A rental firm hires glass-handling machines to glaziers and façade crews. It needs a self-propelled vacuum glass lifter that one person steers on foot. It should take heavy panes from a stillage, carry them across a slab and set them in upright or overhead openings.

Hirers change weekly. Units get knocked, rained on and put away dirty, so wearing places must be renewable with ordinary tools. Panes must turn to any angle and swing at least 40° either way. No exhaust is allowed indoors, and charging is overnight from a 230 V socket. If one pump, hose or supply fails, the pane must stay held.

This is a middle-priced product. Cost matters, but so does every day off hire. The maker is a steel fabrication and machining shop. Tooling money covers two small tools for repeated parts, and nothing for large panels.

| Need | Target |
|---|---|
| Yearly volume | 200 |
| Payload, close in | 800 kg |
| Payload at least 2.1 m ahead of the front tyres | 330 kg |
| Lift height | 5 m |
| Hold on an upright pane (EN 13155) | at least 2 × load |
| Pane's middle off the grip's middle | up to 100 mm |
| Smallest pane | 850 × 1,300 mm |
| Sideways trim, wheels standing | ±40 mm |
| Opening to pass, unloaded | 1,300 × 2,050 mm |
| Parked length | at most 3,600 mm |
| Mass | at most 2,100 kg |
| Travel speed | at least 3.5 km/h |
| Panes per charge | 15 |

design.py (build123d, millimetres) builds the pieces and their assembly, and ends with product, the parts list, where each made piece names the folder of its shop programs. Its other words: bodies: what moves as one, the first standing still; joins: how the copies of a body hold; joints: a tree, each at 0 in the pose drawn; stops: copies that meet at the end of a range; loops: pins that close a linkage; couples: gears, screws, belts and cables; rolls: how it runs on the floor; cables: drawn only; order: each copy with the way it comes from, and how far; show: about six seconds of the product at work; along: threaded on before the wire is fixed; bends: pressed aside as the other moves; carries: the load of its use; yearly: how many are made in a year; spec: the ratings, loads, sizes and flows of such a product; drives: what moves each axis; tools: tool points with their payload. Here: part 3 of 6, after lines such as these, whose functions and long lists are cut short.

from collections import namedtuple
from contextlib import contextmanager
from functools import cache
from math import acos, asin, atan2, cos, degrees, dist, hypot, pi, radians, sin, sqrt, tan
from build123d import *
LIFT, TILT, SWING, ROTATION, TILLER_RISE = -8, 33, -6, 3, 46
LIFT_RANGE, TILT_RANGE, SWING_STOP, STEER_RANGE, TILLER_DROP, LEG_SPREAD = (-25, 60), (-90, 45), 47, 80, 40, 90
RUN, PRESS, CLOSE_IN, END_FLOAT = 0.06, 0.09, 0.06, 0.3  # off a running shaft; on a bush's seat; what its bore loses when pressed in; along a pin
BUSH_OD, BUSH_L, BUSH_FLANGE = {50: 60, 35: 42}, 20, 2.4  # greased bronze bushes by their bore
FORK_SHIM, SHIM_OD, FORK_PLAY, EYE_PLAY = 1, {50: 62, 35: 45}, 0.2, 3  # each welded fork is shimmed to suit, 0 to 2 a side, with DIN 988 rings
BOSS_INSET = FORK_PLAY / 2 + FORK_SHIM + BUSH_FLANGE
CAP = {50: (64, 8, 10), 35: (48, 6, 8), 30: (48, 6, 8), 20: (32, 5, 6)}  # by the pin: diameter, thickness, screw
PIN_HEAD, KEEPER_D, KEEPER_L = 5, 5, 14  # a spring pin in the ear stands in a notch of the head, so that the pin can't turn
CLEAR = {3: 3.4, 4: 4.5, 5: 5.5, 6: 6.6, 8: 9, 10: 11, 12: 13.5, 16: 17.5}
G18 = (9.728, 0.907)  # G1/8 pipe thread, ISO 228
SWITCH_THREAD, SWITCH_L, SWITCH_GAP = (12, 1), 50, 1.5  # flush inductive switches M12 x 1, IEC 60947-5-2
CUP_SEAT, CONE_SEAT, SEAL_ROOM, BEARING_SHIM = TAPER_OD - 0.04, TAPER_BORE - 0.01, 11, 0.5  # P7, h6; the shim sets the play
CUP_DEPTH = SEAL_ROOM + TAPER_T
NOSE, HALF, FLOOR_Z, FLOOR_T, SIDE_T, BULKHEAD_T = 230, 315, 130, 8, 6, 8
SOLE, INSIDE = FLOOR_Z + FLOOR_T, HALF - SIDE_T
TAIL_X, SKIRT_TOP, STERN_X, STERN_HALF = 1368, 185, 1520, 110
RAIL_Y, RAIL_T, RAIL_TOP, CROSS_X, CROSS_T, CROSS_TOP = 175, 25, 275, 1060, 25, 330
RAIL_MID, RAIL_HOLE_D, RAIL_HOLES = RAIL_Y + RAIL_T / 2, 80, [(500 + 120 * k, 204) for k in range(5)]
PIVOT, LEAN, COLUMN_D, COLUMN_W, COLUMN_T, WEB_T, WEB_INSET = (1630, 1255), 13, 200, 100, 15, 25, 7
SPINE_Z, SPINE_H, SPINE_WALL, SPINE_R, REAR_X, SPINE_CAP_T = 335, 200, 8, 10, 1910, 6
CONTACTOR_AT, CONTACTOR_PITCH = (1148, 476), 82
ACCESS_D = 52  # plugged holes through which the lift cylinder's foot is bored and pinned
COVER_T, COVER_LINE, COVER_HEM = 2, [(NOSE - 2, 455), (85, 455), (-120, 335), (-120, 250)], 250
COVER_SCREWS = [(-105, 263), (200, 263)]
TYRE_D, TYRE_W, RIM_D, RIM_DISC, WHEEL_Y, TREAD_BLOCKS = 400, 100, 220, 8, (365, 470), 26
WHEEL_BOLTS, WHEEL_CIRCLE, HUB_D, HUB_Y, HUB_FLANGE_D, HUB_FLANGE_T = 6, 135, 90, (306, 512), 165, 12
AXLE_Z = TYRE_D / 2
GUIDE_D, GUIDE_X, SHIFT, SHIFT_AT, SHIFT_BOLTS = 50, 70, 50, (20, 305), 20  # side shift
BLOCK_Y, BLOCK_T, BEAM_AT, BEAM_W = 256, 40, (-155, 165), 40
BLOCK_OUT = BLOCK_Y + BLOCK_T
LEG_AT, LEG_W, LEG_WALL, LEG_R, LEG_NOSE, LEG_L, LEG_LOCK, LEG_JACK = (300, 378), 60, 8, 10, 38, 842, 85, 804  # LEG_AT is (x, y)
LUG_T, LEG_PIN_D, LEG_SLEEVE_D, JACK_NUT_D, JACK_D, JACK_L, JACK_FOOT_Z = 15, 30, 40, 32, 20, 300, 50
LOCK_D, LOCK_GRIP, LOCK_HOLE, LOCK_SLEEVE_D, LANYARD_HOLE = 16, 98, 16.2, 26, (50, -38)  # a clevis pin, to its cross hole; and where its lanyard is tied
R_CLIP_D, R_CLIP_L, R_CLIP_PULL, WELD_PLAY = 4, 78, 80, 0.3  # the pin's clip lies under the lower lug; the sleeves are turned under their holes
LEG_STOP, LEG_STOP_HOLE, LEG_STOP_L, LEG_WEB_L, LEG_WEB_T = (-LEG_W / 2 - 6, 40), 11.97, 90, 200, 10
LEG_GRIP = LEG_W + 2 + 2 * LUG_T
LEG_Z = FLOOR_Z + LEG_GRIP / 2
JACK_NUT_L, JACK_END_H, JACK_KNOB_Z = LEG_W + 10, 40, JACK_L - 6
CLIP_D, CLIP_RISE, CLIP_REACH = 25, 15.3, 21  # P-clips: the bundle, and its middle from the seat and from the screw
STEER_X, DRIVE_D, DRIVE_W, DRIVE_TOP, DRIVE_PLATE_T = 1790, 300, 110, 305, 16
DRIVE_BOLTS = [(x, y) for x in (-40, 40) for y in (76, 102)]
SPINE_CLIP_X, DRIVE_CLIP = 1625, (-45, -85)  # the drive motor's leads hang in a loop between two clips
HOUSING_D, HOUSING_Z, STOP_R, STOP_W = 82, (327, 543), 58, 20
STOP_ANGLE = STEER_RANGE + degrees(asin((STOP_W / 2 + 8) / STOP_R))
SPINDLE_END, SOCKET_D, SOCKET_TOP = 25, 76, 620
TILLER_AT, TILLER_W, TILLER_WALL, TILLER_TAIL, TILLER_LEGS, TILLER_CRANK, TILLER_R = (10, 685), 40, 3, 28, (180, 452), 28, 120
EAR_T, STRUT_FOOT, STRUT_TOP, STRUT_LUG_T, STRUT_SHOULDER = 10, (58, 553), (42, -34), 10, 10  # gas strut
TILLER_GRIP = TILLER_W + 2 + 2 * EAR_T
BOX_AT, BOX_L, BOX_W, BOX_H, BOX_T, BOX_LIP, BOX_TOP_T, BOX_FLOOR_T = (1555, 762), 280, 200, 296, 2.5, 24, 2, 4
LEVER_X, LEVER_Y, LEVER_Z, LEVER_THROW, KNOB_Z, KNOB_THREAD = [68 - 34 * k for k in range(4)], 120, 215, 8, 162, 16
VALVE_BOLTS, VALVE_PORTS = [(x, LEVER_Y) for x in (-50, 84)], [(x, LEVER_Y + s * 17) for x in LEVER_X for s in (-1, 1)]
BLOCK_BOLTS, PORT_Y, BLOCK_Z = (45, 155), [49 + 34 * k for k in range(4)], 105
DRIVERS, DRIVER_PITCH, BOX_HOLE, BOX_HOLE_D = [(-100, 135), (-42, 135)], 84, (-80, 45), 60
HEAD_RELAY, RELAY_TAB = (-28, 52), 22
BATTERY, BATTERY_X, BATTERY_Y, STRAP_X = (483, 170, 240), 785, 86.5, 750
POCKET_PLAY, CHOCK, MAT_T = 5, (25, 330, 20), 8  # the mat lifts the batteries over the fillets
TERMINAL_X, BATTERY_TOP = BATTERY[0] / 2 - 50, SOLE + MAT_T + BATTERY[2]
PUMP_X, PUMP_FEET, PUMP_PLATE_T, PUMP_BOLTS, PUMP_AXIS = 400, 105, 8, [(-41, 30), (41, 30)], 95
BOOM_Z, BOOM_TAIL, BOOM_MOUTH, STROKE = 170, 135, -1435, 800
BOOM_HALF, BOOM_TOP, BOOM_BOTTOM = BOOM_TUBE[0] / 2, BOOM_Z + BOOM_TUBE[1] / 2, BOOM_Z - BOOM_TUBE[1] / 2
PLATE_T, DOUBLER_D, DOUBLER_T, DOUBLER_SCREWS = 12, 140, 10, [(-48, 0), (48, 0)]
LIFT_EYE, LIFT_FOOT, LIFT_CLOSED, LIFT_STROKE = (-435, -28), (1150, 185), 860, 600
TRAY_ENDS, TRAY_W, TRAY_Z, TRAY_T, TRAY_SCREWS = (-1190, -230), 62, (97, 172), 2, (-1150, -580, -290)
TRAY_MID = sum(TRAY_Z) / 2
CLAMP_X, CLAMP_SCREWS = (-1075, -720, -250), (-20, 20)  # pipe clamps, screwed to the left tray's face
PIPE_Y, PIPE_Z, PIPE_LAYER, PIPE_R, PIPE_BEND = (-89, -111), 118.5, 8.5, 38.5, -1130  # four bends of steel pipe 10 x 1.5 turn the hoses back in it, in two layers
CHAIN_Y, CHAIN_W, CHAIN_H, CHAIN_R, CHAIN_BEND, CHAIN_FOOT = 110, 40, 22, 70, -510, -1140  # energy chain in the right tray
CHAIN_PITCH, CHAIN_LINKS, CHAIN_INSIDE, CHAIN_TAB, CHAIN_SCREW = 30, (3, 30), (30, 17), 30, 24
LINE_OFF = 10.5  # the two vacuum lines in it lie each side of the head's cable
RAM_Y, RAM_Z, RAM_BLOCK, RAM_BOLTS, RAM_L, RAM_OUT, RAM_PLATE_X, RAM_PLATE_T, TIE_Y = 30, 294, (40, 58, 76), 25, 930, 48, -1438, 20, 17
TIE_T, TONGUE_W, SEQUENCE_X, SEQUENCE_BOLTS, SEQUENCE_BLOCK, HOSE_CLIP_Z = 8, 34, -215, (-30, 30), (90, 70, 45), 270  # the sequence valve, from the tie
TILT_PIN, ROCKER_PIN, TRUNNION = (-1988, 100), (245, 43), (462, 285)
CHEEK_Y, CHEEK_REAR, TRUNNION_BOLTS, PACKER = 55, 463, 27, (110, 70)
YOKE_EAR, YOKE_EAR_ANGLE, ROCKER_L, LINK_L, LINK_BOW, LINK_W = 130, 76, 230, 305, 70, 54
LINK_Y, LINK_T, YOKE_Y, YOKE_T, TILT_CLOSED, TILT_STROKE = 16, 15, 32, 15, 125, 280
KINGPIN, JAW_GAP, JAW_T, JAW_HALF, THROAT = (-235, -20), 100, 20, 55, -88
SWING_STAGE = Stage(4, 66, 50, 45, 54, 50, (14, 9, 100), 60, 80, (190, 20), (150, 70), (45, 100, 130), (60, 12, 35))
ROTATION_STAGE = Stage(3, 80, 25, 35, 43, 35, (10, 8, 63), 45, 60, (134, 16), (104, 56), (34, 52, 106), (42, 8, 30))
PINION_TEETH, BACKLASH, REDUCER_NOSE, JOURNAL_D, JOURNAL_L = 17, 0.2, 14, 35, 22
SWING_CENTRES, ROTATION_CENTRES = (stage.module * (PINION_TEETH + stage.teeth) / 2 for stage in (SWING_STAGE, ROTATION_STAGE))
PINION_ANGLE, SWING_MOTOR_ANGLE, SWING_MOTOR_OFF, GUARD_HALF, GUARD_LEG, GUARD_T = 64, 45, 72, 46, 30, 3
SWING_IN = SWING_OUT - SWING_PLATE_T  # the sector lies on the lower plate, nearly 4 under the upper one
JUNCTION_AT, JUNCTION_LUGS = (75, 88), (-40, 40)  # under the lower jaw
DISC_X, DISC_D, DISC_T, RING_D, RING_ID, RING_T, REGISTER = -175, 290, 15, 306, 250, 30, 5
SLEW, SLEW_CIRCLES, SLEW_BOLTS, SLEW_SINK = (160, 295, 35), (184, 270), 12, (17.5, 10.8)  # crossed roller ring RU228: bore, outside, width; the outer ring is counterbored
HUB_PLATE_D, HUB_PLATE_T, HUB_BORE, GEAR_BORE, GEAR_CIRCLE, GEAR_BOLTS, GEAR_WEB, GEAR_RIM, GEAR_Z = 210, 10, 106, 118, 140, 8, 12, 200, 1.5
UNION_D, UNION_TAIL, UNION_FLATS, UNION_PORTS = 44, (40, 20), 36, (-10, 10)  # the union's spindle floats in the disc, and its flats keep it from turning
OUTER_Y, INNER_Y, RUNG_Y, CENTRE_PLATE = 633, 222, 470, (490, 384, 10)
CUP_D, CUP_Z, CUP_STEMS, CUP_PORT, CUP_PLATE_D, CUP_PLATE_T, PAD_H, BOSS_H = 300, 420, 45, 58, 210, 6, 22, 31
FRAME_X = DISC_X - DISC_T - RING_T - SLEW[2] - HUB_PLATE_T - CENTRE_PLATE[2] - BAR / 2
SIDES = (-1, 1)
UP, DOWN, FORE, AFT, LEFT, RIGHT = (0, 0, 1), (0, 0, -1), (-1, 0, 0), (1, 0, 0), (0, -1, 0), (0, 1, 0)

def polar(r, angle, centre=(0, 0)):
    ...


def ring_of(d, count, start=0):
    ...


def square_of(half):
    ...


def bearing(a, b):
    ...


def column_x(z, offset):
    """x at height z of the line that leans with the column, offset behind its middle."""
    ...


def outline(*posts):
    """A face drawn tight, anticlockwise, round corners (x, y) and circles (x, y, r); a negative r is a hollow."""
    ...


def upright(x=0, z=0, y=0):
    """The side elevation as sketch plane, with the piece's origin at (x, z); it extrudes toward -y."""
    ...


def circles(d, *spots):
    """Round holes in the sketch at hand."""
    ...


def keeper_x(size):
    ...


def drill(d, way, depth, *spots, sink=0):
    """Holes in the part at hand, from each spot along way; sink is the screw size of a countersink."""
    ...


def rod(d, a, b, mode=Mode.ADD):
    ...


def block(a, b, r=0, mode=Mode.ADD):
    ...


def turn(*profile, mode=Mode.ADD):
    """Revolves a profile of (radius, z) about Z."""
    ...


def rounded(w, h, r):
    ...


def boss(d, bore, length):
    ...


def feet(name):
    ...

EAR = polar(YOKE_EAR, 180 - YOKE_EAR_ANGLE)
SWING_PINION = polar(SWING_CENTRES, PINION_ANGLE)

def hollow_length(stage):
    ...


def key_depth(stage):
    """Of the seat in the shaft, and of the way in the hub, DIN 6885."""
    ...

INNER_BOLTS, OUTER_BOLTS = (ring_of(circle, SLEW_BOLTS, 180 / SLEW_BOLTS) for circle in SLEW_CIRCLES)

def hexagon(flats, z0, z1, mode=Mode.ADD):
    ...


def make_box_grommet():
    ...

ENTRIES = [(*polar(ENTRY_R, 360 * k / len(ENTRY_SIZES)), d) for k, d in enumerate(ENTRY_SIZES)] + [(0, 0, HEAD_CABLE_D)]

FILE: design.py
def make_entry_plate():  # each cable pierces its membrane
    with BuildPart() as p:
        add(make_box_grommet())
        rod(BOX_HOLE_D, (0, 0, 0), (0, 0, 3))
        for x, y, d in ENTRIES:
            drill(d, UP, 3, (x, -y, 0))
    return p.part


def make_access_plug():
    r = ACCESS_D / 2
    with BuildPart() as p:
        turn((0, 1.5), (r + 2, 1.5), (r + 3, 0), (r, 0), (r, -SIDE_T), (r + 1, -SIDE_T), (r - 1, -SIDE_T - 4), (r - 3, -SIDE_T - 4), (r - 3, -1), (0, -1))
    return p.part


def make_terminal_boot():
    with BuildPart() as p:
        turn((0, 0), (14, 0), (14, 16), (11, 19), (0, 19))
        rod(15, (0, 0, 8), (24, 0, 8))
        drill(19.4, UP, 14, (0, 0, 0))
        drill(12, AFT, 24, (0, 0, 8))
    return p.part


def make_cable_clip():
    """A P-clip on z = 0, with the bundle along Y and its screw at +x."""
    with BuildPart() as p:
        with BuildSketch(upright()):
            with Locations((0, CLIP_RISE)):
                Circle(CLIP_RISE - 0.2)
            Rectangle(CLIP_REACH + 7.5, 2, align=Align.MIN)
            circles(CLIP_D, (0, CLIP_RISE))
        extrude(amount=7.5, both=True)
        drill(6.4, UP, 2, (CLIP_REACH, 0, 0))
    return p.part


def make_pipe_clamp():
    """From the tray's face, with its z inward."""
    inside = BOOM_HALF + PLATE_T + TRAY_W - TRAY_T
    with BuildPart() as p:
        block((-10, -33, 0), (10, 33, 51), r=1)
        drill(12, AFT, 20, *[(-10, TRAY_MID - PIPE_Z + s * PIPE_LAYER, inside + y) for y in PIPE_Y for s in SIDES])
        drill(6, UP, 13, *[(0, z, 0) for z in CLAMP_SCREWS])
    return p.part


def chain_links(count):
    """Links of the energy chain along +X, after its end tab."""
    wide, high = (size / 2 for size in CHAIN_INSIDE)
    joints = [CHAIN_TAB + k * CHAIN_PITCH for k in range(count + 1)]
    with BuildPart() as p:
        with BuildSketch(upright()):
            with Locations(*[(x + CHAIN_PITCH / 2, 0) for x in joints[:-1]]):
                SlotOverall(CHAIN_PITCH + 8, CHAIN_H)
            circles(8, *[(x, 0) for x in joints[1:-1]])
        extrude(amount=CHAIN_W / 2, both=True)
        block((0, -wide, -high), (joints[-1] + 10, wide, high), mode=Mode.SUBTRACT)
        with Locations(*[(x, 0, 0) for x in joints]):
            Box(CHAIN_PITCH - 10, 2 * wide, 2 * CHAIN_H, mode=Mode.SUBTRACT)
        block((0, -CHAIN_W / 2, -CHAIN_H / 2), (CHAIN_TAB + CHAIN_PITCH / 2, CHAIN_W / 2, -high))
    return p.part


def make_chain_foot():
    with BuildPart() as p:
        add(chain_links(CHAIN_LINKS[0]))
        drill(CLEAR[6], DOWN, CHAIN_H, *[(10, s * LINE_OFF, 0) for s in SIDES])
    return p.part


def make_chain_run():
    with BuildPart() as p:
        add(chain_links(CHAIN_LINKS[1]))
        block((0, -CHAIN_W / 2, -CHAIN_SCREW - 9), (4, CHAIN_W / 2, -CHAIN_H / 2))
        drill(CLEAR[6], AFT, 4, *[(0, s * LINE_OFF, -CHAIN_SCREW) for s in SIDES])
    return p.part


# ======================================================================== Wheels

def make_front_tyre():
    r, half, seat = TYRE_D / 2, TYRE_W / 2, RIM_D / 2
    with BuildPart() as p:
        turn((seat, 8 - half), (seat + 10, 8 - half), (seat + 40, 25 - half, 25), (r - 16, 19 - half, 16), (r - 16, half - 19, 16), (seat + 40, half - 25, 25), (seat + 10, half - 8), (seat, half - 8))
        for z in (-17, 17):
            turn((r - 7, z - 3), (r + 1, z - 3), (r + 1, z + 3), (r - 7, z + 3), mode=Mode.SUBTRACT)
        for z0, z1, stagger in ((-half, -17, 0), (-17, 17, 0.5), (17, half, 0)):
            with Locations((0, 0, (z0 + z1) / 2)), PolarLocations(r, TREAD_BLOCKS, 360 * stagger / TREAD_BLOCKS):
                Box(18, 13, z1 - z0, mode=Mode.SUBTRACT)
    return p.part


def make_front_rim():
    seat, lip, disc = RIM_D / 2, TYRE_W / 2 - 8, RIM_DISC / 2
    half = [(HUB_D / 2 + 0.25, disc), (HUB_FLANGE_D / 2 + 4, disc), (seat - 8, lip - 6), (seat - 2, lip + 4), (seat + 8, lip + 4), (seat + 8, lip), (seat, lip)]
    with BuildPart() as p:
        turn(*[(r, -z) for r, z in half], *half[::-1])
        drill(CLEAR[12], UP, RIM_DISC, *[(x, y, -disc) for x, y in ring_of(WHEEL_CIRCLE, WHEEL_BOLTS)])
        drill(24, UP, RIM_DISC, *[(x, y, -disc) for x, y in ring_of(WHEEL_CIRCLE + 8, WHEEL_BOLTS, 180 / WHEEL_BOLTS)])
    return p.part


# The drive wheel unit is drawn from the wheel's middle, with its gear case at +y.
def make_drive_gear_case():
    face, top = DRIVE_W / 2 + 4, DRIVE_TOP - DRIVE_D / 2
    with BuildPart() as p:
        rod(236, (0, face, 0), (0, face + 40, 0))
        rod(150, (0, face, -20), (0, face + 66, -20))
        block((-56, face, 0), (56, face + 58, top))
        for x, z in ring_of(208, 10, 18):
            rod(14, (x, face, z), (x, face + 47, z))
        rod(149.9, (0, -DRIVE_W / 2 - 4, 0), (0, face, 0))
        drill(10, DOWN, 25, *[(x, y, top) for x, y in DRIVE_BOLTS])
    return p.part


def make_drive_motor():
    face = -DRIVE_W / 2 - 4
    with BuildPart() as p:
        rod(170, (0, face, 0), (0, face - 12, 0))
        rod(130, (0, face, 0), (0, -150, 0))
        rod(56, (0, face - 12, 78), (0, -132, 78))  # terminal box
        drill(36, RIGHT, 4, (0, -132, 78))
    return p.part


def make_drive_brake():
    with BuildPart() as p:
        turn((0, 0), (48, 0), (48, 34), (44, 40), (0, 40))
    return p.part


def make_drive_rim():
    half = DRIVE_W / 2
    with BuildPart() as p:
        turn((75, -half), (112, -half), (112, -half - 2), (118, -half - 2), (118, half), (75, half))
    return p.part


def make_drive_tyre():
    r, half = DRIVE_D / 2, DRIVE_W / 2
    with BuildPart() as p:
        turn((118, -half), (r - 14, 16 - half, 14), (r - 14, half - 16, 14), (118, half))
    return p.part


# ======================================================================== Tiller head and gas strut

def hull(*rows):
    """A loft through rounded sections (z, x of the middle, depth, width, corner)."""
    loft([Pos(x, 0, z) * rounded(depth, width, r) for z, x, depth, width, r in rows])


def make_tiller_head():
    spigot = TILLER_W / 2 - TILLER_WALL
    with BuildPart() as p:
        hull((0, 0, 48, 50, 10), (55, 6, 76, 84, 20), (125, 16, 88, 104, 26), (195, 26, 62, 72, 22))
        extrude(Pos(0, -0.5, 0) * rounded(2 * spigot - 1, 2 * spigot - 1, 3), amount=-45)  # its screw draws it to one wall of the tube
        for s in SIDES:
            with BuildLine(mode=Mode.PRIVATE) as loop:
                FilletPolyline((14, s * 20, 45), (62, s * 175, 85), (80, s * 175, 175), (34, s * 15, 168), radius=36)
            sweep(Face(Wire.make_circle(14, Plane(loop.line @ 0, z_dir=loop.line % 0))), loop.line)
        block((-40, -38, 50), (-18, 38, 150), mode=Mode.SUBTRACT)
        drill(8, RIGHT, 20, (0, -spigot, -25))
        drill(10, RIGHT, 108, (0, -54, 172))
    return p.part


def make_tiller_fascia():
    with BuildPart() as p:
        block((-38, -38, 50), (-18, 38, 150), r=7)
        for y, z in ((-18, 122), (18, 122), (0, 85)):
            rod(20, (-36, y, z), (-41, y, z))
    return p.part


def make_belly_switch():
    with BuildPart() as p:
        hull((195, 26, 62, 72, 22), (218, 32, 66, 84, 24), (240, 36, 36, 64, 15))
    return p.part


def make_throttle():
    with BuildPart() as p:
        for s in SIDES:
            with BuildSketch(Plane.XZ.offset(s * 54)):
                add(outline((0, 172, 18), (-10, 138, 7), (28, 196, 7)))
            extrude(amount=s * 24)
        with BuildSketch(Plane.XZ), Locations((0, 172)):
            Circle(5)
        extrude(amount=54, both=True)
    return p.part


def strut_length(rise):
    return dist(STRUT_FOOT, polar(hypot(*STRUT_TOP), rise + bearing((0, 0), STRUT_TOP), TILLER_AT))


STRUT_OPEN, STRUT_SHUT = strut_length(TILLER_RISE), strut_length(TILLER_RISE - TILLER_DROP)


def eye(d, bore, width, reach, neck):
    """An eye on the Y axis, with a neck of that diameter along X."""
    rod(neck, (0, 0, 0), (reach, 0, 0))
    rod(d, (0, -width / 2, 0), (0, width / 2, 0))
    drill(bore, RIGHT, width, (0, -width / 2, 0))


def make_strut_tube():
    with BuildPart() as p:
        eye(14, 8.1, STRUT_SHOULDER - 0.4, 16, 6)
        rod(15, (15, 0, 0), (84, 0, 0))
        drill(12, AFT, STRUT_OPEN - STRUT_SHUT + 8, (25, 0, 0))
        drill(6.1, FORE, 30, (84, 0, 0))
    return p.part


def make_strut_rod():
    with BuildPart() as p:
        eye(14, 8.1, STRUT_SHOULDER - 0.4, STRUT_SHUT - 26, 6)
        rod(11.9, (STRUT_SHUT - 33, 0, 0), (STRUT_SHUT - 25, 0, 0))
    return p.part


# ======================================================================== Cylinders; each barrel points to +x, each rod is drawn from its end

def chamber(bore, rod_d, x0, length, gland_end):
    drill(bore, AFT, length, (x0, 0, 0))
    drill(rod_d + 0.1, AFT, gland_end - x0, (x0, 0, 0))


def port(x, z, high=22):
    rod(22, (x, 0, z - 6), (x, 0, z + high))


def piston_rod(bore, rod_d, length, piston):
    rod(rod_d, (0, 0, 0), (-length, 0, 0))
    rod(bore - 0.1, (piston - length, 0, 0), (-length, 0, 0))


def make_lift_barrel():
    end = LIFT_CLOSED - 50
    with BuildPart() as p:
        eye(64, 35, 2 * (BOOM_HALF + PLATE_T - 20) - EYE_PLAY, 42, 56)
        rod(102, (40, 0, 0), (end, 0, 0))
        port(end - 45, 52, 22)
        rod(14, (end - 45, 0, 63), (260, 0, 63))
        block((195, -28, 46), (275, 28, 84), r=3)  # load-holding valve
        rod(24, (235, -28, 66), (235, -75, 66))  # overload pressure switch
        rod(8, (270, -22, 58), (end - 130, -22, 58))  # the lowering valve's stem, with its knob above the hood
        rod(20, (end - 130, -22, 58), (end - 105, -22, 58))
        chamber(90, 50, 70, LIFT_STROKE + 60, end)
    return p.part


def make_lift_rod():
    with BuildPart() as p:
        piston_rod(90, 50, LIFT_CLOSED - 70, 60)
        eye(64, 35, 2 * BOOM_HALF - EYE_PLAY, -30, 50)
    return p.part


def make_telescope_barrel():
    long, wide, high = RAM_BLOCK
    with BuildPart() as p:
        rod(wide - 1, (0, 0, 0), (RAM_L, 0, 0))
        for x, way in ((0, 1), (RAM_L, -1)):
            block((x, -wide / 2, -high / 2), (x + way * long, wide / 2, high / 2))
            port(x + way * 65, wide / 2, 14)
            drill(10, (way, 0, 0), 26, (x, 0, -RAM_BOLTS), (x, 0, RAM_BOLTS))
            drill(8, DOWN, 14, *[(x + way * long / 2, s * TIE_Y, high / 2) for s in SIDES])
        chamber(50, 30, long, STROKE + 45, RAM_L)
    return p.part


def make_telescope_rod():
    with BuildPart() as p:
        piston_rod(50, 30, RAM_L + RAM_OUT - RAM_BLOCK[0], 45)
        drill(16, FORE, 36, (0, 0, 0))
    return p.part


def make_tilt_barrel():
    half, floor = CHEEK_Y - EYE_PLAY / 2, -35 - TILT_STROKE - 50
    with BuildPart() as p:
        block((-35, -half, -42), (45, half, 42), r=4)
        rod(105, (-20, 0, 0), (floor - 30, 0, 0))
        port(-55, 52, 18)
        rod(14, (-55, 0, 62), (floor + 70, 0, 62))
        block((floor - 5, -30, 46), (floor + 75, 30, 82), r=3)  # load-holding valve
        chamber(90, 40, floor, TILT_STROKE + 50, 45)
        for s in SIDES:
            drill(30, (0, -s, 0), 27, (0, s * half, 0))
    return p.part


def make_tilt_rod():
    with BuildPart() as p:
        rod(40, (-36, 0, 0), (-60, 0, 0))
        with Locations((-40, 0, 0)):
            piston_rod(90, 40, TILT_CLOSED + TILT_STROKE + 45, 50)
        eye(60, 30, 2 * LINK_Y - 1, -40, 30)
    return p.part


def make_shift_barrel():
    with BuildPart() as p:
        block((-40, -28, -28), (0, 28, 28))
        rod(50, (0, 0, 0), (-190, 0, 0))
        port(-55, 25)
        port(-165, 25)
        chamber(40, 25, -170, 2 * SHIFT + 30, 0)
        drill(8, FORE, 20, *[(0, y, z) for y, z in square_of(SHIFT_BOLTS)])
    return p.part


def make_shift_rod():
    with BuildPart() as p:
        piston_rod(40, 25, BLOCK_Y - RAIL_Y + 170 - SHIFT, 30)
        drill(10, FORE, 28, (0, 0, 0))
    return p.part


# ======================================================================== Head drives and vacuum fittings

def reducer(stage):
    """The cycloidal stage, from its flange; the hollow shaft lies on Z."""
    (flange, t), (drum, top), (half, size, _), pilot = stage.flange, stage.drum, stage.screws, stage.pilot / 2 - 0.02
    with BuildPart() as p:
        turn((0, -REDUCER_NOSE), (pilot - 1, -REDUCER_NOSE), (pilot, 1 - REDUCER_NOSE), (pilot, 0), (flange / 2, 0), (flange / 2, t), (drum / 2, t), (drum / 2, top - 6), (drum / 2 - 6, top), (0, top))
        drill(CLEAR[size], UP, t, *[(x, y, 0) for x, y in square_of(half)])
        drill(stage.hollow + 0.1, UP, REDUCER_NOSE + top, (0, 0, -REDUCER_NOSE))
    return p.part


def worm_box(stage):
    """On the reducer's back, with its motor toward +x."""
    (half, reach, top), foot = stage.box, stage.drum[1]
    with BuildPart() as p:
        block((-half, -half, foot), (reach, half, top), r=4)
        for s in SIDES:  # the covers of the worm's bearings
            rod(top - foot - 14, (reach - 28, 0, (foot + top) / 2), (reach - 28, s * (half + 1), (foot + top) / 2))
        drill(stage.hollow + 0.1, UP, top, (0, 0, 0))
    return p.part


def reducer_shaft(stage):
    bore, length, half = stage.shaft / 2, hollow_length(stage), stage.key[0] / 2
    with BuildPart() as p:
        turn((bore + 0.5, 0), (stage.hollow / 2, 0), (stage.hollow / 2, length), (bore, length), (bore, 0.5))
        block((0, -half, 0), (bore + key_depth(stage)[1], half, length), mode=Mode.SUBTRACT)
    return p.part


def head_motor():
    with BuildPart() as p:
        turn((0, 0), (20, 0), (20, 14), (35, 16), (35, 122), (30, 128), (0, 128))
    return p.part

def make_slewing_outer_ring():
    with BuildPart() as p:
        add(boss(SLEW[1], sum(SLEW_CIRCLES) / 2 + 0.1, SLEW[2]))
        drill(CLEAR[10], UP, SLEW[2], *[(x, y, 0) for x, y in OUTER_BOLTS])
        drill(SLEW_SINK[0], DOWN, SLEW_SINK[1], *[(x, y, SLEW[2]) for x, y in OUTER_BOLTS])
    return p.part


def make_slewing_inner_ring():
    with BuildPart() as p:
        add(boss(sum(SLEW_CIRCLES) / 2, SLEW[0], SLEW[2]))
        drill(10, UP, SLEW[2], *[(x, y, 0) for x, y in INNER_BOLTS])
    return p.part


UNION_FACE = DISC_T + RING_T + SLEW[2] + HUB_PLATE_T + CENTRE_PLATE[2]


def make_union_body():
    with BuildPart() as p:
        turn((9.05, DISC_T + 3), (UNION_D / 2, DISC_T + 3), (UNION_D / 2, UNION_FACE), (50, UNION_FACE), (50, UNION_FACE + 8), (30, UNION_FACE + 8), (30, UNION_FACE + 34), (0, UNION_FACE + 34), (0, 80.1), (14.05, 80.1), (14.05, 69.9), (9.05, 69.9))
        for x, y in ring_of(2, 8, 22.5):
            rod(13, (25 * x, 25 * y, UNION_FACE + 24), (42 * x, 42 * y, UNION_FACE + 24))
        drill(CLEAR[6], UP, 8, *[(x, y, UNION_FACE) for x, y in ring_of(80, 2)])
    return p.part


def make_union_spindle():
    r, tail = UNION_TAIL[0] / 2, UNION_TAIL[1]
    with BuildPart() as p:
        turn((0, -tail), (r - 1, -tail), (r, 1 - tail), (r, DISC_T + 2), (9, DISC_T + 2), (9, 70), (14, 70), (14, 80), (0, 80))
        Box(UNION_FLATS, 200, 200, mode=Mode.INTERSECT)
        drill(G18[0], UP, 10, *[(0, y, -tail) for y in UNION_PORTS])
    return p.part


def make_cup_valve():
    with BuildPart() as p:
        rod(G18[0], (0, 0, -8), (0, 0, 0))
        hexagon(14, 0, 8)
        rod(14, (0, 0, 8), (0, 0, 92))
        rod(26, (0, 0, 62), (0, 0, 84))
        drill(5, UP, 100, (0, 0, -8))
    return p.part


def make_tank_fitting():
    with BuildPart() as p:
        rod(G18[0], (0, 0, -6), (0, 0, 0))
        hexagon(14, 0, 8)
        rod(13, (0, 0, 8), (0, 0, 22))
        drill(6, UP, 28, (0, 0, -6))
    return p.part


def make_cup_cover():
    lip = CUP_D / 2
    rows = [(lip + 3, 6, 1), (lip + 1, 22, 2), (lip - 11, 37, 3), (lip - 32, 48, 3), (lip - 60, 55, 3)]  # radius, z, depth of the gathers
    with BuildPart() as p:
        turn((0, -18), (lip - 22, 8, 26), (lip + 4, 8), (0, 8))
        loft([Face(Wire([Edge.make_spline([Vector(*polar(r + gather * (-1) ** k, 10 * k), z) for k in range(36)], periodic=True)])) for r, z, gather in rows])
        turn((0, -17), (lip - 23, 7, 24), (lip - 4, 22), (lip - 18, 36), (lip - 40, 45), (lip - 70, 50), (lip - 70, 60), (0, 60), mode=Mode.SUBTRACT)
    return p.part


# ======================================================================== Hydraulic, vacuum and electric units

def make_valve_bank():
    with BuildPart() as p:
        block((VALVE_BOLTS[0][0] - 12, LEVER_Y - 30, 0), (VALVE_BOLTS[1][0] + 12, LEVER_Y + 30, 130), r=4)
        for x in LEVER_X:
            rod(28, (x, LEVER_Y, 120), (x, LEVER_Y, LEVER_Z - BOX_FLOOR_T - 20))
            block((x - 12, LEVER_Y - 8, LEVER_Z - BOX_FLOOR_T - 22), (x + 12, LEVER_Y + 8, LEVER_Z - BOX_FLOOR_T + 8))
            block((x - 5.1, LEVER_Y - 8, LEVER_Z - BOX_FLOOR_T - 12), (x + 5.1, LEVER_Y + 8, LEVER_Z - BOX_FLOOR_T + 8), mode=Mode.SUBTRACT)
            drill(6.1, AFT, 24, (x - 12, LEVER_Y, LEVER_Z - BOX_FLOOR_T))
        for x, y in VALVE_PORTS:
            rod(15, (x, y, 0), (x, y, -20))
        drill(8, UP, 20, *[(x, y, 0) for x, y in VALVE_BOLTS])
    return p.part


def make_valve_lever():
    with BuildPart() as p:
        rod(8, (0, 0, -6), (0, 0, KNOB_Z + KNOB_THREAD))
        rod(6, (-12, 0, 0), (12, 0, 0))
    return p.part


def make_lever_knob():
    with BuildPart() as p:
        turn((4, 0), (6, 0), (9, 28), (6, 36), (0, 36), (0, KNOB_THREAD + 2), (4, KNOB_THREAD + 2))
    return p.part


def make_holding_block():
    with BuildPart() as p:
        block((-48, 32, -35), (0, 168, 35), r=3)
        for y in PORT_Y[1:3]:
            rod(20, (-40, y, 0), (-62, y, 0))
        for s in SIDES:
            drill(13.157, (0, 0, -s), 12, *[(-24, y, s * 35) for y in PORT_Y])  # G1/4
        drill(CLEAR[6], FORE, 48, *[(0, y, 0) for y in BLOCK_BOLTS])
    return p.part


def make_sequence_valve():
    long, wide, high = SEQUENCE_BLOCK
    with BuildPart() as p:
        block((-long / 2, -wide / 2, 0), (long / 2, wide / 2, high), r=2)
        for s in SIDES:  # the adjusters of its two cartridges
            rod(18, (0, s * 20, high), (0, s * 20, high + 22))
        drill(CLEAR[6], UP, high, *[(x, 0, 0) for x in SEQUENCE_BOLTS])
    return p.part


def make_hose_fitting():
    with BuildPart() as p:
        rod(13.157, (0, 0, -10), (0, 0, 0))
        hexagon(19, 0, 20)
        rod(17, (0, 0, 20), (0, 0, 50))
        drill(6, UP, 60, (0, 0, -10))
    return p.part


def make_power_unit():
    with BuildPart() as p:
        block((-60, -15, 0), (60, 75, 165), r=3)
        rod(175, (0, -15, PUMP_AXIS), (0, -292, PUMP_AXIS))  # 6 l tank
        rod(36, (0, -200, PUMP_AXIS), (0, -200, PUMP_AXIS + 112))
        rod(128, (0, 75, PUMP_AXIS), (0, 280, PUMP_AXIS))  # motor
        rod(36, (-20, 30, 160), (-20, 30, 215))  # proportional valve
        for y in (10, 50):
            rod(20, (30, y, 160), (30, y, 185))
        for x in (-18, 18):
            rod(12, (x, 240, PUMP_AXIS), (x, 240, PUMP_AXIS + 78))
        drill(10, UP, 24, *[(x, y, 0) for x, y in PUMP_BOLTS])
    return p.part


def make_battery():
    length, width, height = BATTERY
    with BuildPart() as p:
        block((-length / 2, -width / 2, 0), (length / 2, width / 2, height), r=5)
        for s in SIDES:
            rod(20, (s * TERMINAL_X, 0, height), (s * TERMINAL_X, 0, height + 14))
    return p.part


def footed(name, long, wide):
    """The 4 mm foot plate of a unit on the deck."""
    block((-long / 2, -wide / 2, 0), (long / 2, wide / 2, 4))
    drill(CLEAR[6], UP, 4, *[(x, y, 0) for x, y in feet(name)])


def make_traction_controller():
    with BuildPart() as p:
        footed("Traction controller", 140, 190)
        block((-70, -74, 2), (70, 74, 55), r=2)
        for y in (-50, -25, 0, 25, 50):
            rod(14, (40, y, 50), (40, y, 70))
        block((-55, -25, 50), (-30, 25, 72))
    return p.part


def make_charger():
    with BuildPart() as p:
        footed("Charger", 130, 270)
        block((-64, -114, 2), (64, 114, 62), r=2)
        for x in range(-54, 55, 18):
            block((x - 2, -108, 60), (x + 2, 108, 76))
    return p.part


def make_vacuum_pump():
    with BuildPart() as p:
        footed("Vacuum pump", 80, 190)
        rod(72, (0, -72, 39), (0, 20, 39))
        block((-40, 10, 2), (40, 74, 108), r=2)
        rod(12, (0, 42, 100), (0, 42, 124))
    return p.part


def make_vacuum_valve():
    with BuildPart() as p:
        footed("Vacuum valve", 120, 44)
        block((-38, -20, 2), (38, 20, 42), r=2)
        rod(30, (-18, 0, 40), (-18, 0, 84))  # release solenoid
        block((5, -15, 40), (35, 15, 70))  # vacuum switch
    return p.part


def make_main_fuse():
    with BuildPart() as p:
        footed("Main fuse", 130, 34)
        block((-44, -15, 2), (44, 15, 30), r=2)
        for x in (-30, 30):
            rod(10, (x, 0, 28), (x, 0, 44))
    return p.part


def make_contactor():
    with BuildPart() as p:
        block((-55, -30, 0), (55, 30, 60), r=3)
        for x in (-20, 20):
            rod(12, (x, 0, 55), (x, 0, 76))
        drill(8, UP, 16, *[(s * CONTACTOR_PITCH / 2, 0, 0) for s in SIDES])
    return p.part


def make_motor_driver():
    with BuildPart() as p:
        block((-25, -48, 0), (25, 48, 3))
        block((-25, -35, 0), (25, 35, 34))
        block((-22, -35, 34), (22, -22, 46))
        drill(CLEAR[4], UP, 3, *[(0, s * DRIVER_PITCH / 2, 0) for s in SIDES])
    return p.part


def make_head_relay():
    with BuildPart() as p:
        block((-14, -14, 0), (14, 14, 28), r=1)
        block((-8, -RELAY_TAB - 7, 0), (8, -12, 3))
        for x, y in square_of(8):
            block((x - 3, y - 0.5, 26), (x + 3, y + 0.5, 39))
        drill(CLEAR[4], UP, 3, (0, -RELAY_TAB, 0))
    return p.part


def make_junction_box():
    with BuildPart() as p:
        block((JUNCTION_LUGS[0] - 8, -10, 0), (JUNCTION_LUGS[1] + 8, 10, 4))
        block((-32, -29, 0), (32, 29, 34), r=3)
        for x in (-18, 0, 18):
            rod(16, (x, 0, 18), (x, -42, 18))
        rod(16, (0, 17, 22), (-46, 17, 22))
        drill(CLEAR[6], UP, 4, *[(x, 0, 0) for x in JUNCTION_LUGS])
    return p.part


def make_proximity_switch():  # from its face
    r = SWITCH_THREAD[0] / 2
    with BuildPart() as p:
        turn((0, 0), (r - 0.5, 0), (r, 0.5), (r, SWITCH_L - 5), (r - 1, SWITCH_L - 5), (r - 1, SWITCH_L), (0, SWITCH_L))
    return p.part


def make_switch_nut():
    with BuildPart() as p:
        hexagon(18, 0, 6)
        drill(SWITCH_THREAD[0], UP, 6, (0, 0, 0))
    return p.part


def panel_device(*head):
    """A 22 mm device: its head's profile over the panel, thread and contact block under it."""
    turn((0, -45), (9.5, -45), (9.5, -16), (11, -16), (11, 0), *head)


def make_emergency_stop():
    with BuildPart() as p:
        panel_device((15, 0), (15, 12), (11, 14), (11, 26), (20, 28), (20, 40), (14, 46), (0, 47))
    return p.part


def make_key_switch():
    with BuildPart() as p:
        panel_device((14.5, 0), (14.5, 10), (12, 13), (0, 13))
        block((-11, -1.5, 12), (11, 1.5, 36))
    return p.part


def make_jog_selector():
    with BuildPart() as p:
        panel_device((14.5, 0), (14.5, 10), (12, 13), (0, 13))
        block((-4, -14, 10), (4, 14, 28), r=2)
    return p.part


def make_release_button():  # it lies deep in its guard ring
    with BuildPart() as p:
        panel_device((17, 0), (17, 22), (14.5, 22), (14.5, 8), (11, 8), (11, 11), (0, 11))
    return p.part


def make_grip_button():
    with BuildPart() as p:
        panel_device((14.5, 0), (14.5, 10), (11, 10), (11, 15), (0, 15))
    return p.part


def make_alarm_lamp():
    with BuildPart() as p:
        panel_device((14.5, 0), (14.5, 8), (12, 20), (0, 22))
    return p.part


def make_vacuum_gauge():
    with BuildPart() as p:
        panel_device((31.5, 0), (31.5, 24), (29, 24), (29, 22), (0, 22))
    return p.part


def make_charging_inlet():
    with BuildPart() as p:
        panel_device((16, 0), (16, 4), (13, 4), (13, 20), (0, 20))
    return p.part


def make_battery_isolator():
    with BuildPart() as p:
        turn((0, -50), (28, -50), (28, 0), (11, 0), (11, 18), (0, 18))
        block((-10, -3, 16), (10, 3, 40), r=2)
        for s in SIDES:
            rod(10, (0, s * 15, -50), (0, s * 15, -68))
    return p.part


def make_panel_nut():
    with BuildPart() as p:
        hexagon(27, 0, 6)
        drill(22, UP, 6, (0, 0, 0))
    return p.part


# ======================================================================== Where each copy goes, in the order of assembly

# Every screw that has no lock nut goes in with medium thread-locker; pins, bushes, pads and teeth are greased.
PLACES, BODIES, JOINS, SCREWS, ORDER = {}, {}, [], {}, [[]]


def facing(point, way, x_way=None):
    """A place at point, with its z along way."""
    return Plane(point, x_dir=x_way or (AFT if abs(way[0]) < 0.9 else UP), z_dir=way).location


def at(spot, y=0):
    return Pos(spot[0], y, spot[1])


def pair(spot, y):
    return [at(spot, s * y) for s in SIDES]


def aimed(spot, target):
    return at(spot) * Rot(0, -bearing(spot, target), 0)


def turned(place, way):
    return [round(v, 6) for v in (place * Pos(way)).position - place.position]


class Body:
    """What moves as one, with the frame that its sizes are given in."""

    def __init__(self, name, frame=Pos()):
        self.name, self.frame = name, frame
        BODIES.setdefault(name, [])

    def within(self, place):
        return Body(self.name, self.frame * place)

    def point(self, *xyz):
        return [round(v, 4) for v in (self.frame * Pos(*xyz)).position]

    def way(self, way):
        return turned(self.frame, way)

    def fit(self, piece, *places, way=None, travel=70, **joins):
        """Adds copies, one step each. They come from way, or along their own z; a join names one partner for all, or one for each."""
        names = []
        for place in places or [Pos()]:
            PLACES.setdefault(piece, []).append(self.frame * place)
            names.append(f"{piece}-{len(PLACES[piece])}")
            comes = self.way(way) if way else turned(self.frame * place, UP)
            ORDER[-1].append({"put": names[-1:], "from": comes, "travel": travel})
        BODIES[self.name] += names
        for kind, partners in joins.items():
            for partner in partners if isinstance(partners, tuple) else [partners]:
                each = [partner] if isinstance(partner, str) else partner
                JOINS.extend([name, other, kind] for k, name in enumerate(names) for other in (each if len(names) == 1 else [each[k * len(each) // len(names)]]))
        return names

    def sides(self, piece, spot, y, travel=70, **joins):
        """A copy on each side, each from its own side."""
        own = lambda partner, k: partner if isinstance(partner, str) else partner[k]
        return [self.fit(piece, at(spot, s * y), way=(0, s, 0), travel=travel,
                         **{kind: tuple(own(q, k) for q in (p if isinstance(p, tuple) else [p])) for kind, p in joins.items()})[0] for k, s in enumerate(SIDES)]

    def screw(self, piece, standard, *places):
        SCREWS[piece] = standard
        return self.fit(piece, *places, travel=int(standard.rpartition("x")[2]) + 3)

    def cap(self, size, *places):
        kind, (_, t, thread) = {50: "Large", 35: "Medium", 30: "Medium", 20: "Small"}[size], CAP[size]
        for place in places:
            self.fit(f"{kind} cap", place, travel=15)
            self.screw(f"{kind} cap screw", f"ISO10642 M{thread}x{ {10: 30, 8: 25, 6: 16}[thread]}", place * Pos(0, 0, t))

    def pin(self, piece, size, grip, middle, way, ear=None, travel=None):
        """A pin and its cap; the keeper is driven into the ear under its head."""
        place = facing(middle, way)
        if ear:
            self.fit("Pin keeper", place * Pos(keeper_x(size), 0, grip / 2 + PIN_HEAD), travel=KEEPER_L + 3, press=ear)
        self.fit(piece, place * Pos(0, 0, grip / 2), travel=travel or grip + 5)
        self.cap(size, place * Pos(0, 0, -grip / 2 - END_FLOAT) * Rot(180, 0, 0))

    def shims(self, piece, middle, half, way):
        """The shims of a fork, slid in beside the bushes' flanges before the pin goes through."""
        self.fit(piece, *[facing((middle[0], s * (half - FORK_PLAY / 2 - FORK_SHIM), middle[1]), (0, s, 0)) for s in SIDES], way=way, travel=150)

    def clip(self, place):
        self.fit("Cable clip", place, travel=20)
        self.screw("Clip screw", "ISO4762 M6x10", place * Pos(CLIP_REACH, 0, 2))

    def switch(self, face, way, reach):
        """A proximity switch, screwed in to its gap and locked by a nut so far from its face."""
        self.fit("Proximity switch", facing(face, way), travel=reach + 5)
        self.fit("Switch nut", facing(face, way) * Pos(0, 0, reach), travel=SWITCH_L)

    def bushes(self, piece, middle, half, seat):
        return self.fit(piece, *[facing((middle[0], s * half, middle[1]), (0, s, 0)) for s in SIDES], travel=BUSH_L + 3, press=seat)


@contextmanager
def built_aside(name, way, travel, **more):
    ORDER.append([])
    yield
    steps = ORDER.pop()
    ORDER[-1] += [{"group": name, "steps": steps}, {"put": ["@" + name], "from": list(way), "travel": travel, **more}]


@contextmanager
def as_one(way, travel, **more):
    ORDER.append([])
    yield
    names = [name for step in ORDER.pop() for name in step["put"]]
    ORDER[-1].append({"put": names, "from": list(way), "travel": travel, **more})


def in_frame(angle, origin, spot):
    """A spot of a frame that is raised by angle about origin."""
    return polar(hypot(*spot), bearing((0, 0), spot) - angle, origin)


LIFT_TOP = in_frame(LIFT, PIVOT, LIFT_EYE)
LIFT_LENGTH = dist(LIFT_FOOT, LIFT_TOP)
EAR_AT = in_frame(TILT, (0, 0), EAR)
EAR_REACH = dist(ROCKER_PIN, EAR_AT)
ROCKER_TIP = polar(ROCKER_L, bearing(ROCKER_PIN, EAR_AT) - degrees(acos((ROCKER_L ** 2 + EAR_REACH ** 2 - LINK_L ** 2) / (2 * ROCKER_L * EAR_REACH))), ROCKER_PIN)
TILT_LENGTH = dist(TRUNNION, ROCKER_TIP)
STRUT_HEAD = in_frame(-TILLER_RISE, TILLER_AT, STRUT_TOP)
STRUT_Y = -(STRUT_LUG_T + STRUT_SHOULDER) / 2

chassis, axle = Body("chassis"), Body("front axle")
steering = Body("steering", Pos(STEER_X, 0, 0))
drive_wheel = Body("drive wheel", steering.frame * Pos(0, 0, DRIVE_D / 2))
tiller = Body("tiller", steering.frame * at(TILLER_AT) * Rot(0, -TILLER_RISE, 0))
strut_rod = Body("strut rod", steering.frame * Pos(0, STRUT_Y, 0) * aimed(STRUT_FOOT, STRUT_HEAD))
strut_tube = Body("strut tube", steering.frame * Pos(0, STRUT_Y, 0) * aimed(STRUT_HEAD, STRUT_FOOT))
lift_barrel = Body("lift barrel", aimed(LIFT_FOOT, LIFT_TOP))
lift_rod = Body("lift rod", lift_barrel.frame * Pos(LIFT_LENGTH, 0, 0))
boom = Body("boom", at(PIVOT) * Rot(0, LIFT, 0))
middle, inner = Body("middle stage", boom.frame), Body("inner stage", boom.frame)
cheeks = inner.within(at(TILT_PIN))
rocker = Body("rocker", cheeks.frame * aimed(ROCKER_PIN, ROCKER_TIP))
link = Body("curved link", cheeks.frame * aimed(EAR_AT, ROCKER_TIP))
tilt_barrel = Body("tilt barrel", cheeks.frame * aimed(TRUNNION, ROCKER_TIP) * Rot(180, 0, 0))
tilt_rod = Body("tilt rod", tilt_barrel.frame * Pos(TILT_LENGTH, 0, 0))
yoke = Body("yoke", cheeks.frame * Rot(0, TILT, 0))
rotator = Body("rotator", yoke.frame * at(KINGPIN) * Rot(0, 0, SWING))
housing = rotator.within(facing((DISC_X, 0, 0), FORE, DOWN))
frame = Body("cup frame", rotator.frame * Pos(FRAME_X, 0, 0) * Rot(ROTATION, 0, 0))
turntable = Body(frame.name, housing.frame * Rot(0, 0, -ROTATION))
mesh = lambda angle, teeth: angle + 180 + (180 + angle * teeth) / PINION_TEETH  # the pinion's phase, at that angle round a wheel
swing_pinion = Body("swing pinion", yoke.frame * at(KINGPIN) * Pos(*SWING_PINION, -SWING_IN) * Rot(0, 0, SWING + PINION_ANGLE + mesh(-SWING, SWING_STAGE.teeth)))
rotation_pinion = Body("rotation pinion", housing.frame * Pos(ROTATION_CENTRES, 0, DISC_T + GEAR_Z + ROTATION_STAGE.width) * Rot(0, 0, mesh(ROTATION, ROTATION_STAGE.teeth) - ROTATION) * Rot(180, 0, 0))
HANDS = {-1: "left", 1: "right"}
wheels = {s: Body(f"{HANDS[s]} wheels", facing((0, 0, AXLE_Z), (0, s, 0))) for s in SIDES}
legs = {s: Body(f"{HANDS[s]} leg", Pos(LEG_AT[0], s * LEG_AT[1], LEG_Z)) for s in SIDES}
jacks = {s: Body(f"{HANDS[s]} jack", Pos(LEG_AT[0] + LEG_JACK, s * LEG_AT[1], JACK_FOOT_Z)) for s in SIDES}
locks = {s: Body(f"{HANDS[s]} lock pin", legs[s].frame * Pos(LEG_LOCK, 0, LEG_GRIP / 2) * Rot(0, 0, 90 - 90 * s)) for s in SIDES}
lock_clips = {s: Body(f"{HANDS[s]} lock clip", locks[s].frame * Pos(0, 0, -LOCK_GRIP) * Rot(0, 0, -90)) for s in SIDES}
valve_box = chassis.within(at(BOX_AT, -COLUMN_W / 2) * Rot(0, 0, 180))
switch_box = chassis.within(at(BOX_AT, COLUMN_W / 2))
levers = [Body(f"{job} lever", valve_box.frame * Pos(x, LEVER_Y, LEVER_Z)) for job, x in zip(("lift", "shift", "telescope", "tilt"), LEVER_X)]
column = chassis.within(at(PIVOT) * Rot(0, LEAN, 0))

# ---- Chassis weldment: MAG fillets, bored and powder coated as one
floor, = chassis.fit("Floor plate", Pos(NOSE, 0, FLOOR_Z))
column_plates = chassis.fit("Column plate", at(PIVOT, (COLUMN_T - COLUMN_W) / 2), way=UP, weld=floor)
webs = column.fit("Column web", *[Pos(s * (COLUMN_D / 2 - WEB_INSET - WEB_T / 2), 0, -70) for s in SIDES], way=RIGHT, weld=column_plates[0])
column_plates += chassis.fit("Column plate", at(PIVOT, (COLUMN_W - COLUMN_T) / 2), way=RIGHT, weld=(floor, webs))
column_boss, = chassis.fit("Column boss", facing((PIVOT[0], BOOM_HALF - BOSS_INSET, PIVOT[1]), LEFT), travel=130, weld=column_plates)
spine, = chassis.fit("Spine", Pos(STEER_X, 0, SPINE_Z + SPINE_H / 2), way=AFT, weld=column_plates)
steering_housing, = chassis.fit("Steering housing", Pos(STEER_X, 0, HOUSING_Z[0]), travel=230, weld=spine)
chassis.fit("Spine cap", facing((REAR_X - SPINE_CAP_T, 0, SPINE_Z + SPINE_H / 2), AFT), weld=spine)
chassis.fit("Steering stop", Pos(STEER_X - STOP_R, 0, SPINE_Z), way=DOWN, weld=spine)
bulkhead, = chassis.fit("Rear bulkhead", Pos(column_x(SOLE, -COLUMN_D / 2), 0, SOLE) * Rot(0, LEAN, 0), way=FORE, weld=(floor, column_plates))
skirt, = chassis.fit("Skirt", Pos(STERN_X, 0, SOLE), way=AFT, weld=floor)
cylinder_lugs = chassis.sides("Cylinder lug", LIFT_FOOT, BOOM_HALF + PLATE_T - 10, weld=(floor, bulkhead))
cross_plate, = chassis.fit("Cross plate", Pos(CROSS_X, 0, SOLE), way=FORE, weld=(floor, cylinder_lugs))
rails = chassis.fit("Rail", *pair((0, AXLE_Z), RAIL_MID), way=UP, weld=(floor, cross_plate))
front_bulkhead, = chassis.fit("Front bulkhead", Pos(NOSE, 0, SOLE), travel=150, weld=(floor, rails))
side_plates = chassis.sides("Side plate", (NOSE, SOLE), HALF - SIDE_T / 2, weld=(floor, bulkhead, cross_plate, front_bulkhead))
chassis.fit("Battery chock", *[Pos(BATTERY_X + s * ((BATTERY[0] + CHOCK[0]) / 2 + POCKET_PLAY), 0, SOLE + CHOCK[2] / 2) for s in SIDES], weld=floor)
lugs = {}
for s, side_plate in zip(SIDES, side_plates):
    lugs[s] = chassis.fit("Leg lug", *[legs[s].frame * Pos(0, 0, k * (LEG_GRIP - LUG_T) / 2) * Rot(90 - 90 * s, 0, 0) for k in SIDES], way=(0, s, 0), weld=side_plate)
    chassis.fit("Leg web", Pos(NOSE + BULKHEAD_T + LEG_WEB_L / 2, s * (INSIDE + RAIL_Y + RAIL_T) / 2, LEG_Z + (LEG_GRIP - LUG_T) / 2), travel=400, weld=(side_plate, rails[s > 0], front_bulkhead))
for s in SIDES:
    chassis.fit("Leg stop", legs[s].frame * Pos(LEG_STOP[0], s * LEG_STOP[1], -LEG_STOP_L / 2), travel=100, press=lugs[s])
chassis.bushes("Large bush", PIVOT, BOOM_HALF - BOSS_INSET, column_boss)
chassis.fit("Grease nipple", facing((PIVOT[0] + 40, 0, PIVOT[1]), AFT), travel=8)
for s, rail in zip(SIDES, rails):
    chassis.fit("Large bush", *[facing((k * GUIDE_X, s * RAIL_Y, AXLE_Z), (0, -s, 0)) for k in SIDES], travel=BUSH_L + 3, press=rail)

# ---- Front axle, side shift and wheels
with as_one(RIGHT, BLOCK_Y - RAIL_Y + 5):
    chassis.fit("Shift barrel", at(SHIFT_AT, -RAIL_Y) * Rot(0, 0, -90))
    axle.fit("Shift rod", at(SHIFT_AT, -BLOCK_Y) * Rot(0, 0, -90))
chassis.screw("Shift barrel screw", "ISO10642 M8x40", *[facing((SHIFT_AT[0] + x, -RAIL_Y - RAIL_T, SHIFT_AT[1] + z), LEFT) for x, z in square_of(SHIFT_BOLTS)])
with built_aside("nose cover", UP, 220):
    nose_top, = chassis.fit("Nose top", at(COVER_LINE[1]))
    chassis.sides("Nose side", COVER_LINE[1], RAIL_Y + RAIL_T + COVER_T / 2, weld=nose_top)
chassis.screw("Cover screw", "ISO7380 M6x12", *[facing((x, s * (RAIL_Y + RAIL_T + COVER_T), z), (0, s, 0)) for s in SIDES for x, z in COVER_SCREWS])
axle.fit("Guide bar", *[facing((s * GUIDE_X, 0, AXLE_Z), RIGHT) for s in SIDES], travel=520)
for s in SIDES:
    stub, wheel = axle.within(wheels[s].frame), wheels[s]
    with built_aside(f"{HANDS[s]} end block", (0, s, 0), 60):
        end_block, = axle.fit("End block", Pos(0, s * (BLOCK_Y + BLOCK_T / 2), AXLE_Z))
        stub.fit("Stub axle", Pos(0, 0, BLOCK_Y), weld=end_block)
    if s < 0:
        axle.screw("Axle screw", "ISO4762 M10x60", facing((SHIFT_AT[0], -BLOCK_OUT, SHIFT_AT[1]), LEFT))
        axle.fit("Axle beam", facing((BEAM_AT[0], 0, BEAM_AT[1]), RIGHT), way=FORE)
    axle.screw("Axle screw", "ISO4762 M10x60", facing((BEAM_AT[0], s * BLOCK_OUT, BEAM_AT[1]), (0, s, 0)))
    stub.cap(50, *[Pos(k * GUIDE_X, 0, BLOCK_OUT) for k in SIDES])
    with built_aside(wheel.name, (0, s, 0), 230):
        hub, = wheel.fit("Hub", Pos(0, 0, HUB_Y[0]))
        wheel.fit("Hub flange", Pos(0, 0, WHEEL_Y[0] + RIM_DISC / 2), way=DOWN, travel=90, weld=hub)
        wheel.fit("Hub flange", Pos(0, 0, WHEEL_Y[1] - RIM_DISC / 2 - HUB_FLANGE_T), way=UP, weld=hub)
        for k, y, seat in zip(SIDES, WHEEL_Y, (HUB_Y[0] + CUP_DEPTH, HUB_Y[1] - CUP_DEPTH)):
            outward = Rot(90 - 90 * k, 0, 0)
            with as_one((0, s * k, 0), 40):
                wheel.fit("Bearing cup", Pos(0, 0, seat) * outward, press=hub)
                stub.fit("Bearing cone", Pos(0, 0, seat) * outward)
            with as_one((0, s * k, 0), 130):
                wheel.fit("Front rim", Pos(0, 0, y))
                wheel.fit("Front tyre", Pos(0, 0, y) * Rot(0, 0, 3 * k))
            wheel.screw("Wheel bolt", "ISO4017 M12x20", *[Pos(u, v, y + k * RIM_DISC / 2) * outward for u, v in ring_of(WHEEL_CIRCLE, WHEEL_BOLTS)])
        for k, end in zip(SIDES, HUB_Y):
            wheel.fit("Hub seal", facing((0, 0, end - k), (0, 0, -k)), way=(0, 0, k), travel=15, press=hub)
    stub.fit("Bearing shim", Pos(0, 0, HUB_Y[1] - SEAL_ROOM - BEARING_SHIM), travel=20)
    stub.fit("Axle cap", Pos(0, 0, HUB_Y[1] - SEAL_ROOM), travel=20)
    stub.screw("Axle cap screw", "ISO10642 M10x40", Pos(0, 0, HUB_Y[1] + 1 + CAP[50][1]))

# ---- Lift cylinder, pinned through the holes in the side plates
with as_one(lift_barrel.way(AFT), 350):
    lift_barrel.fit("Lift barrel")
    lift_rod.fit("Lift rod")
chassis.pin("Lift pin", 35, 2 * (BOOM_HALF + PLATE_T), (LIFT_FOOT[0], 0, LIFT_FOOT[1]), LEFT, cylinder_lugs[0], travel=420)
chassis.fit("Access plug", *[facing((LIFT_FOOT[0], s * HALF, LIFT_FOOT[1]), (0, s, 0)) for s in SIDES], travel=15, snap=side_plates)

# ---- Stabilizers
for s in SIDES:
    leg, jack = legs[s], jacks[s]
    with built_aside(leg.name, AFT, 200):
        tube, = leg.fit("Leg")
        leg.fit("Leg sleeve", Pos(0, 0, -LEG_W / 2 - 0.8), weld=tube)
        leg.fit("Lock sleeve", Pos(LEG_LOCK, 0, -LEG_W / 2), weld=tube)
        leg.fit("Jack nut", Pos(LEG_JACK, 0, -JACK_NUT_L / 2), weld=tube)
        leg.fit("Leg cap", facing((LEG_L, 0, 0), AFT), weld=tube)
        rod_name, = jack.screw("Jack screw", f"ROD M{JACK_D}x{JACK_L}", Pos(0, 0, 17 + JACK_L))
        jack.fit("Jack foot", way=DOWN, travel=30, glue=rod_name)  # with high-strength thread-locker
        jack.fit("Jack knob", Pos(0, 0, JACK_KNOB_Z), travel=30, glue=rod_name)
    chassis.pin("Leg pin", LEG_PIN_D, LEG_GRIP, leg.point(0, 0, 0), UP)
    locks[s].fit("Lock pin", travel=LOCK_GRIP + 20)
    lock_clips[s].fit("Lock clip", way=FORE, travel=R_CLIP_PULL)

# ---- Drive wheel, steering and tiller
for k, seat in zip(SIDES, (HOUSING_Z[0] + CUP_DEPTH, HOUSING_Z[1] - CUP_DEPTH)):
    with as_one((0, 0, k), 40):
        chassis.fit("Bearing cup", facing((STEER_X, 0, seat), (0, 0, k)), press=steering_housing)
        steering.fit("Bearing cone", facing((0, 0, seat), (0, 0, k)))
    chassis.fit("Hub seal", facing((STEER_X, 0, seat + k * (CUP_DEPTH - 1)), (0, 0, -k)), way=(0, 0, k), travel=15, press=steering_housing)
drive = steering.within(Pos(0, 0, DRIVE_D / 2))
SPINE_CLIP_SEAT, DRIVE_CLIP_SEAT = facing((SPINE_CLIP_X, 0, SPINE_Z), DOWN), facing((*DRIVE_CLIP, DRIVE_TOP), DOWN, LEFT)
chassis.clip(SPINE_CLIP_SEAT)
with built_aside("drive unit", DOWN, 320):
    drive_plate, = steering.fit("Drive plate", Pos(0, 0, DRIVE_TOP))
    steering.fit("Spindle", Pos(0, 0, DRIVE_TOP), weld=drive_plate)
    steering.fit("Spindle key", Pos(SPINDLE_END / 2 - 4, 0, SOCKET_TOP - BEARING_SHIM - 45), way=AFT, travel=10)
    steering.screw("Stop screw", "ISO4762 M10x12", *[Pos(*polar(STOP_R, 180 + s * STOP_ANGLE), DRIVE_TOP + DRIVE_PLATE_T) for s in SIDES])
    with as_one(DOWN, 40):
        drive.fit("Drive gear case")
        drive.fit("Drive motor")
        drive.fit("Drive brake", facing((0, -150, 0), LEFT))
        drive_wheel.fit("Drive rim", facing((0, 0, 0), RIGHT))
        drive_wheel.fit("Drive tyre", facing((0, 0, 0), RIGHT))
    steering.screw("Drive screw", "ISO4762 M10x35", *[Pos(x, y, DRIVE_TOP + DRIVE_PLATE_T) for x, y in DRIVE_BOLTS])
    steering.clip(DRIVE_CLIP_SEAT)
with built_aside("tiller socket", UP, 100):
    socket, = steering.fit("Tiller socket", Pos(0, 0, HOUSING_Z[1] - SEAL_ROOM))
    steering.fit("Tiller ear", *pair(TILLER_AT, (TILLER_GRIP - EAR_T) / 2), way=UP, weld=socket)
    steering.fit("Lower strut lug", at(STRUT_FOOT) * Rot(0, 0, 180), way=AFT, weld=socket)
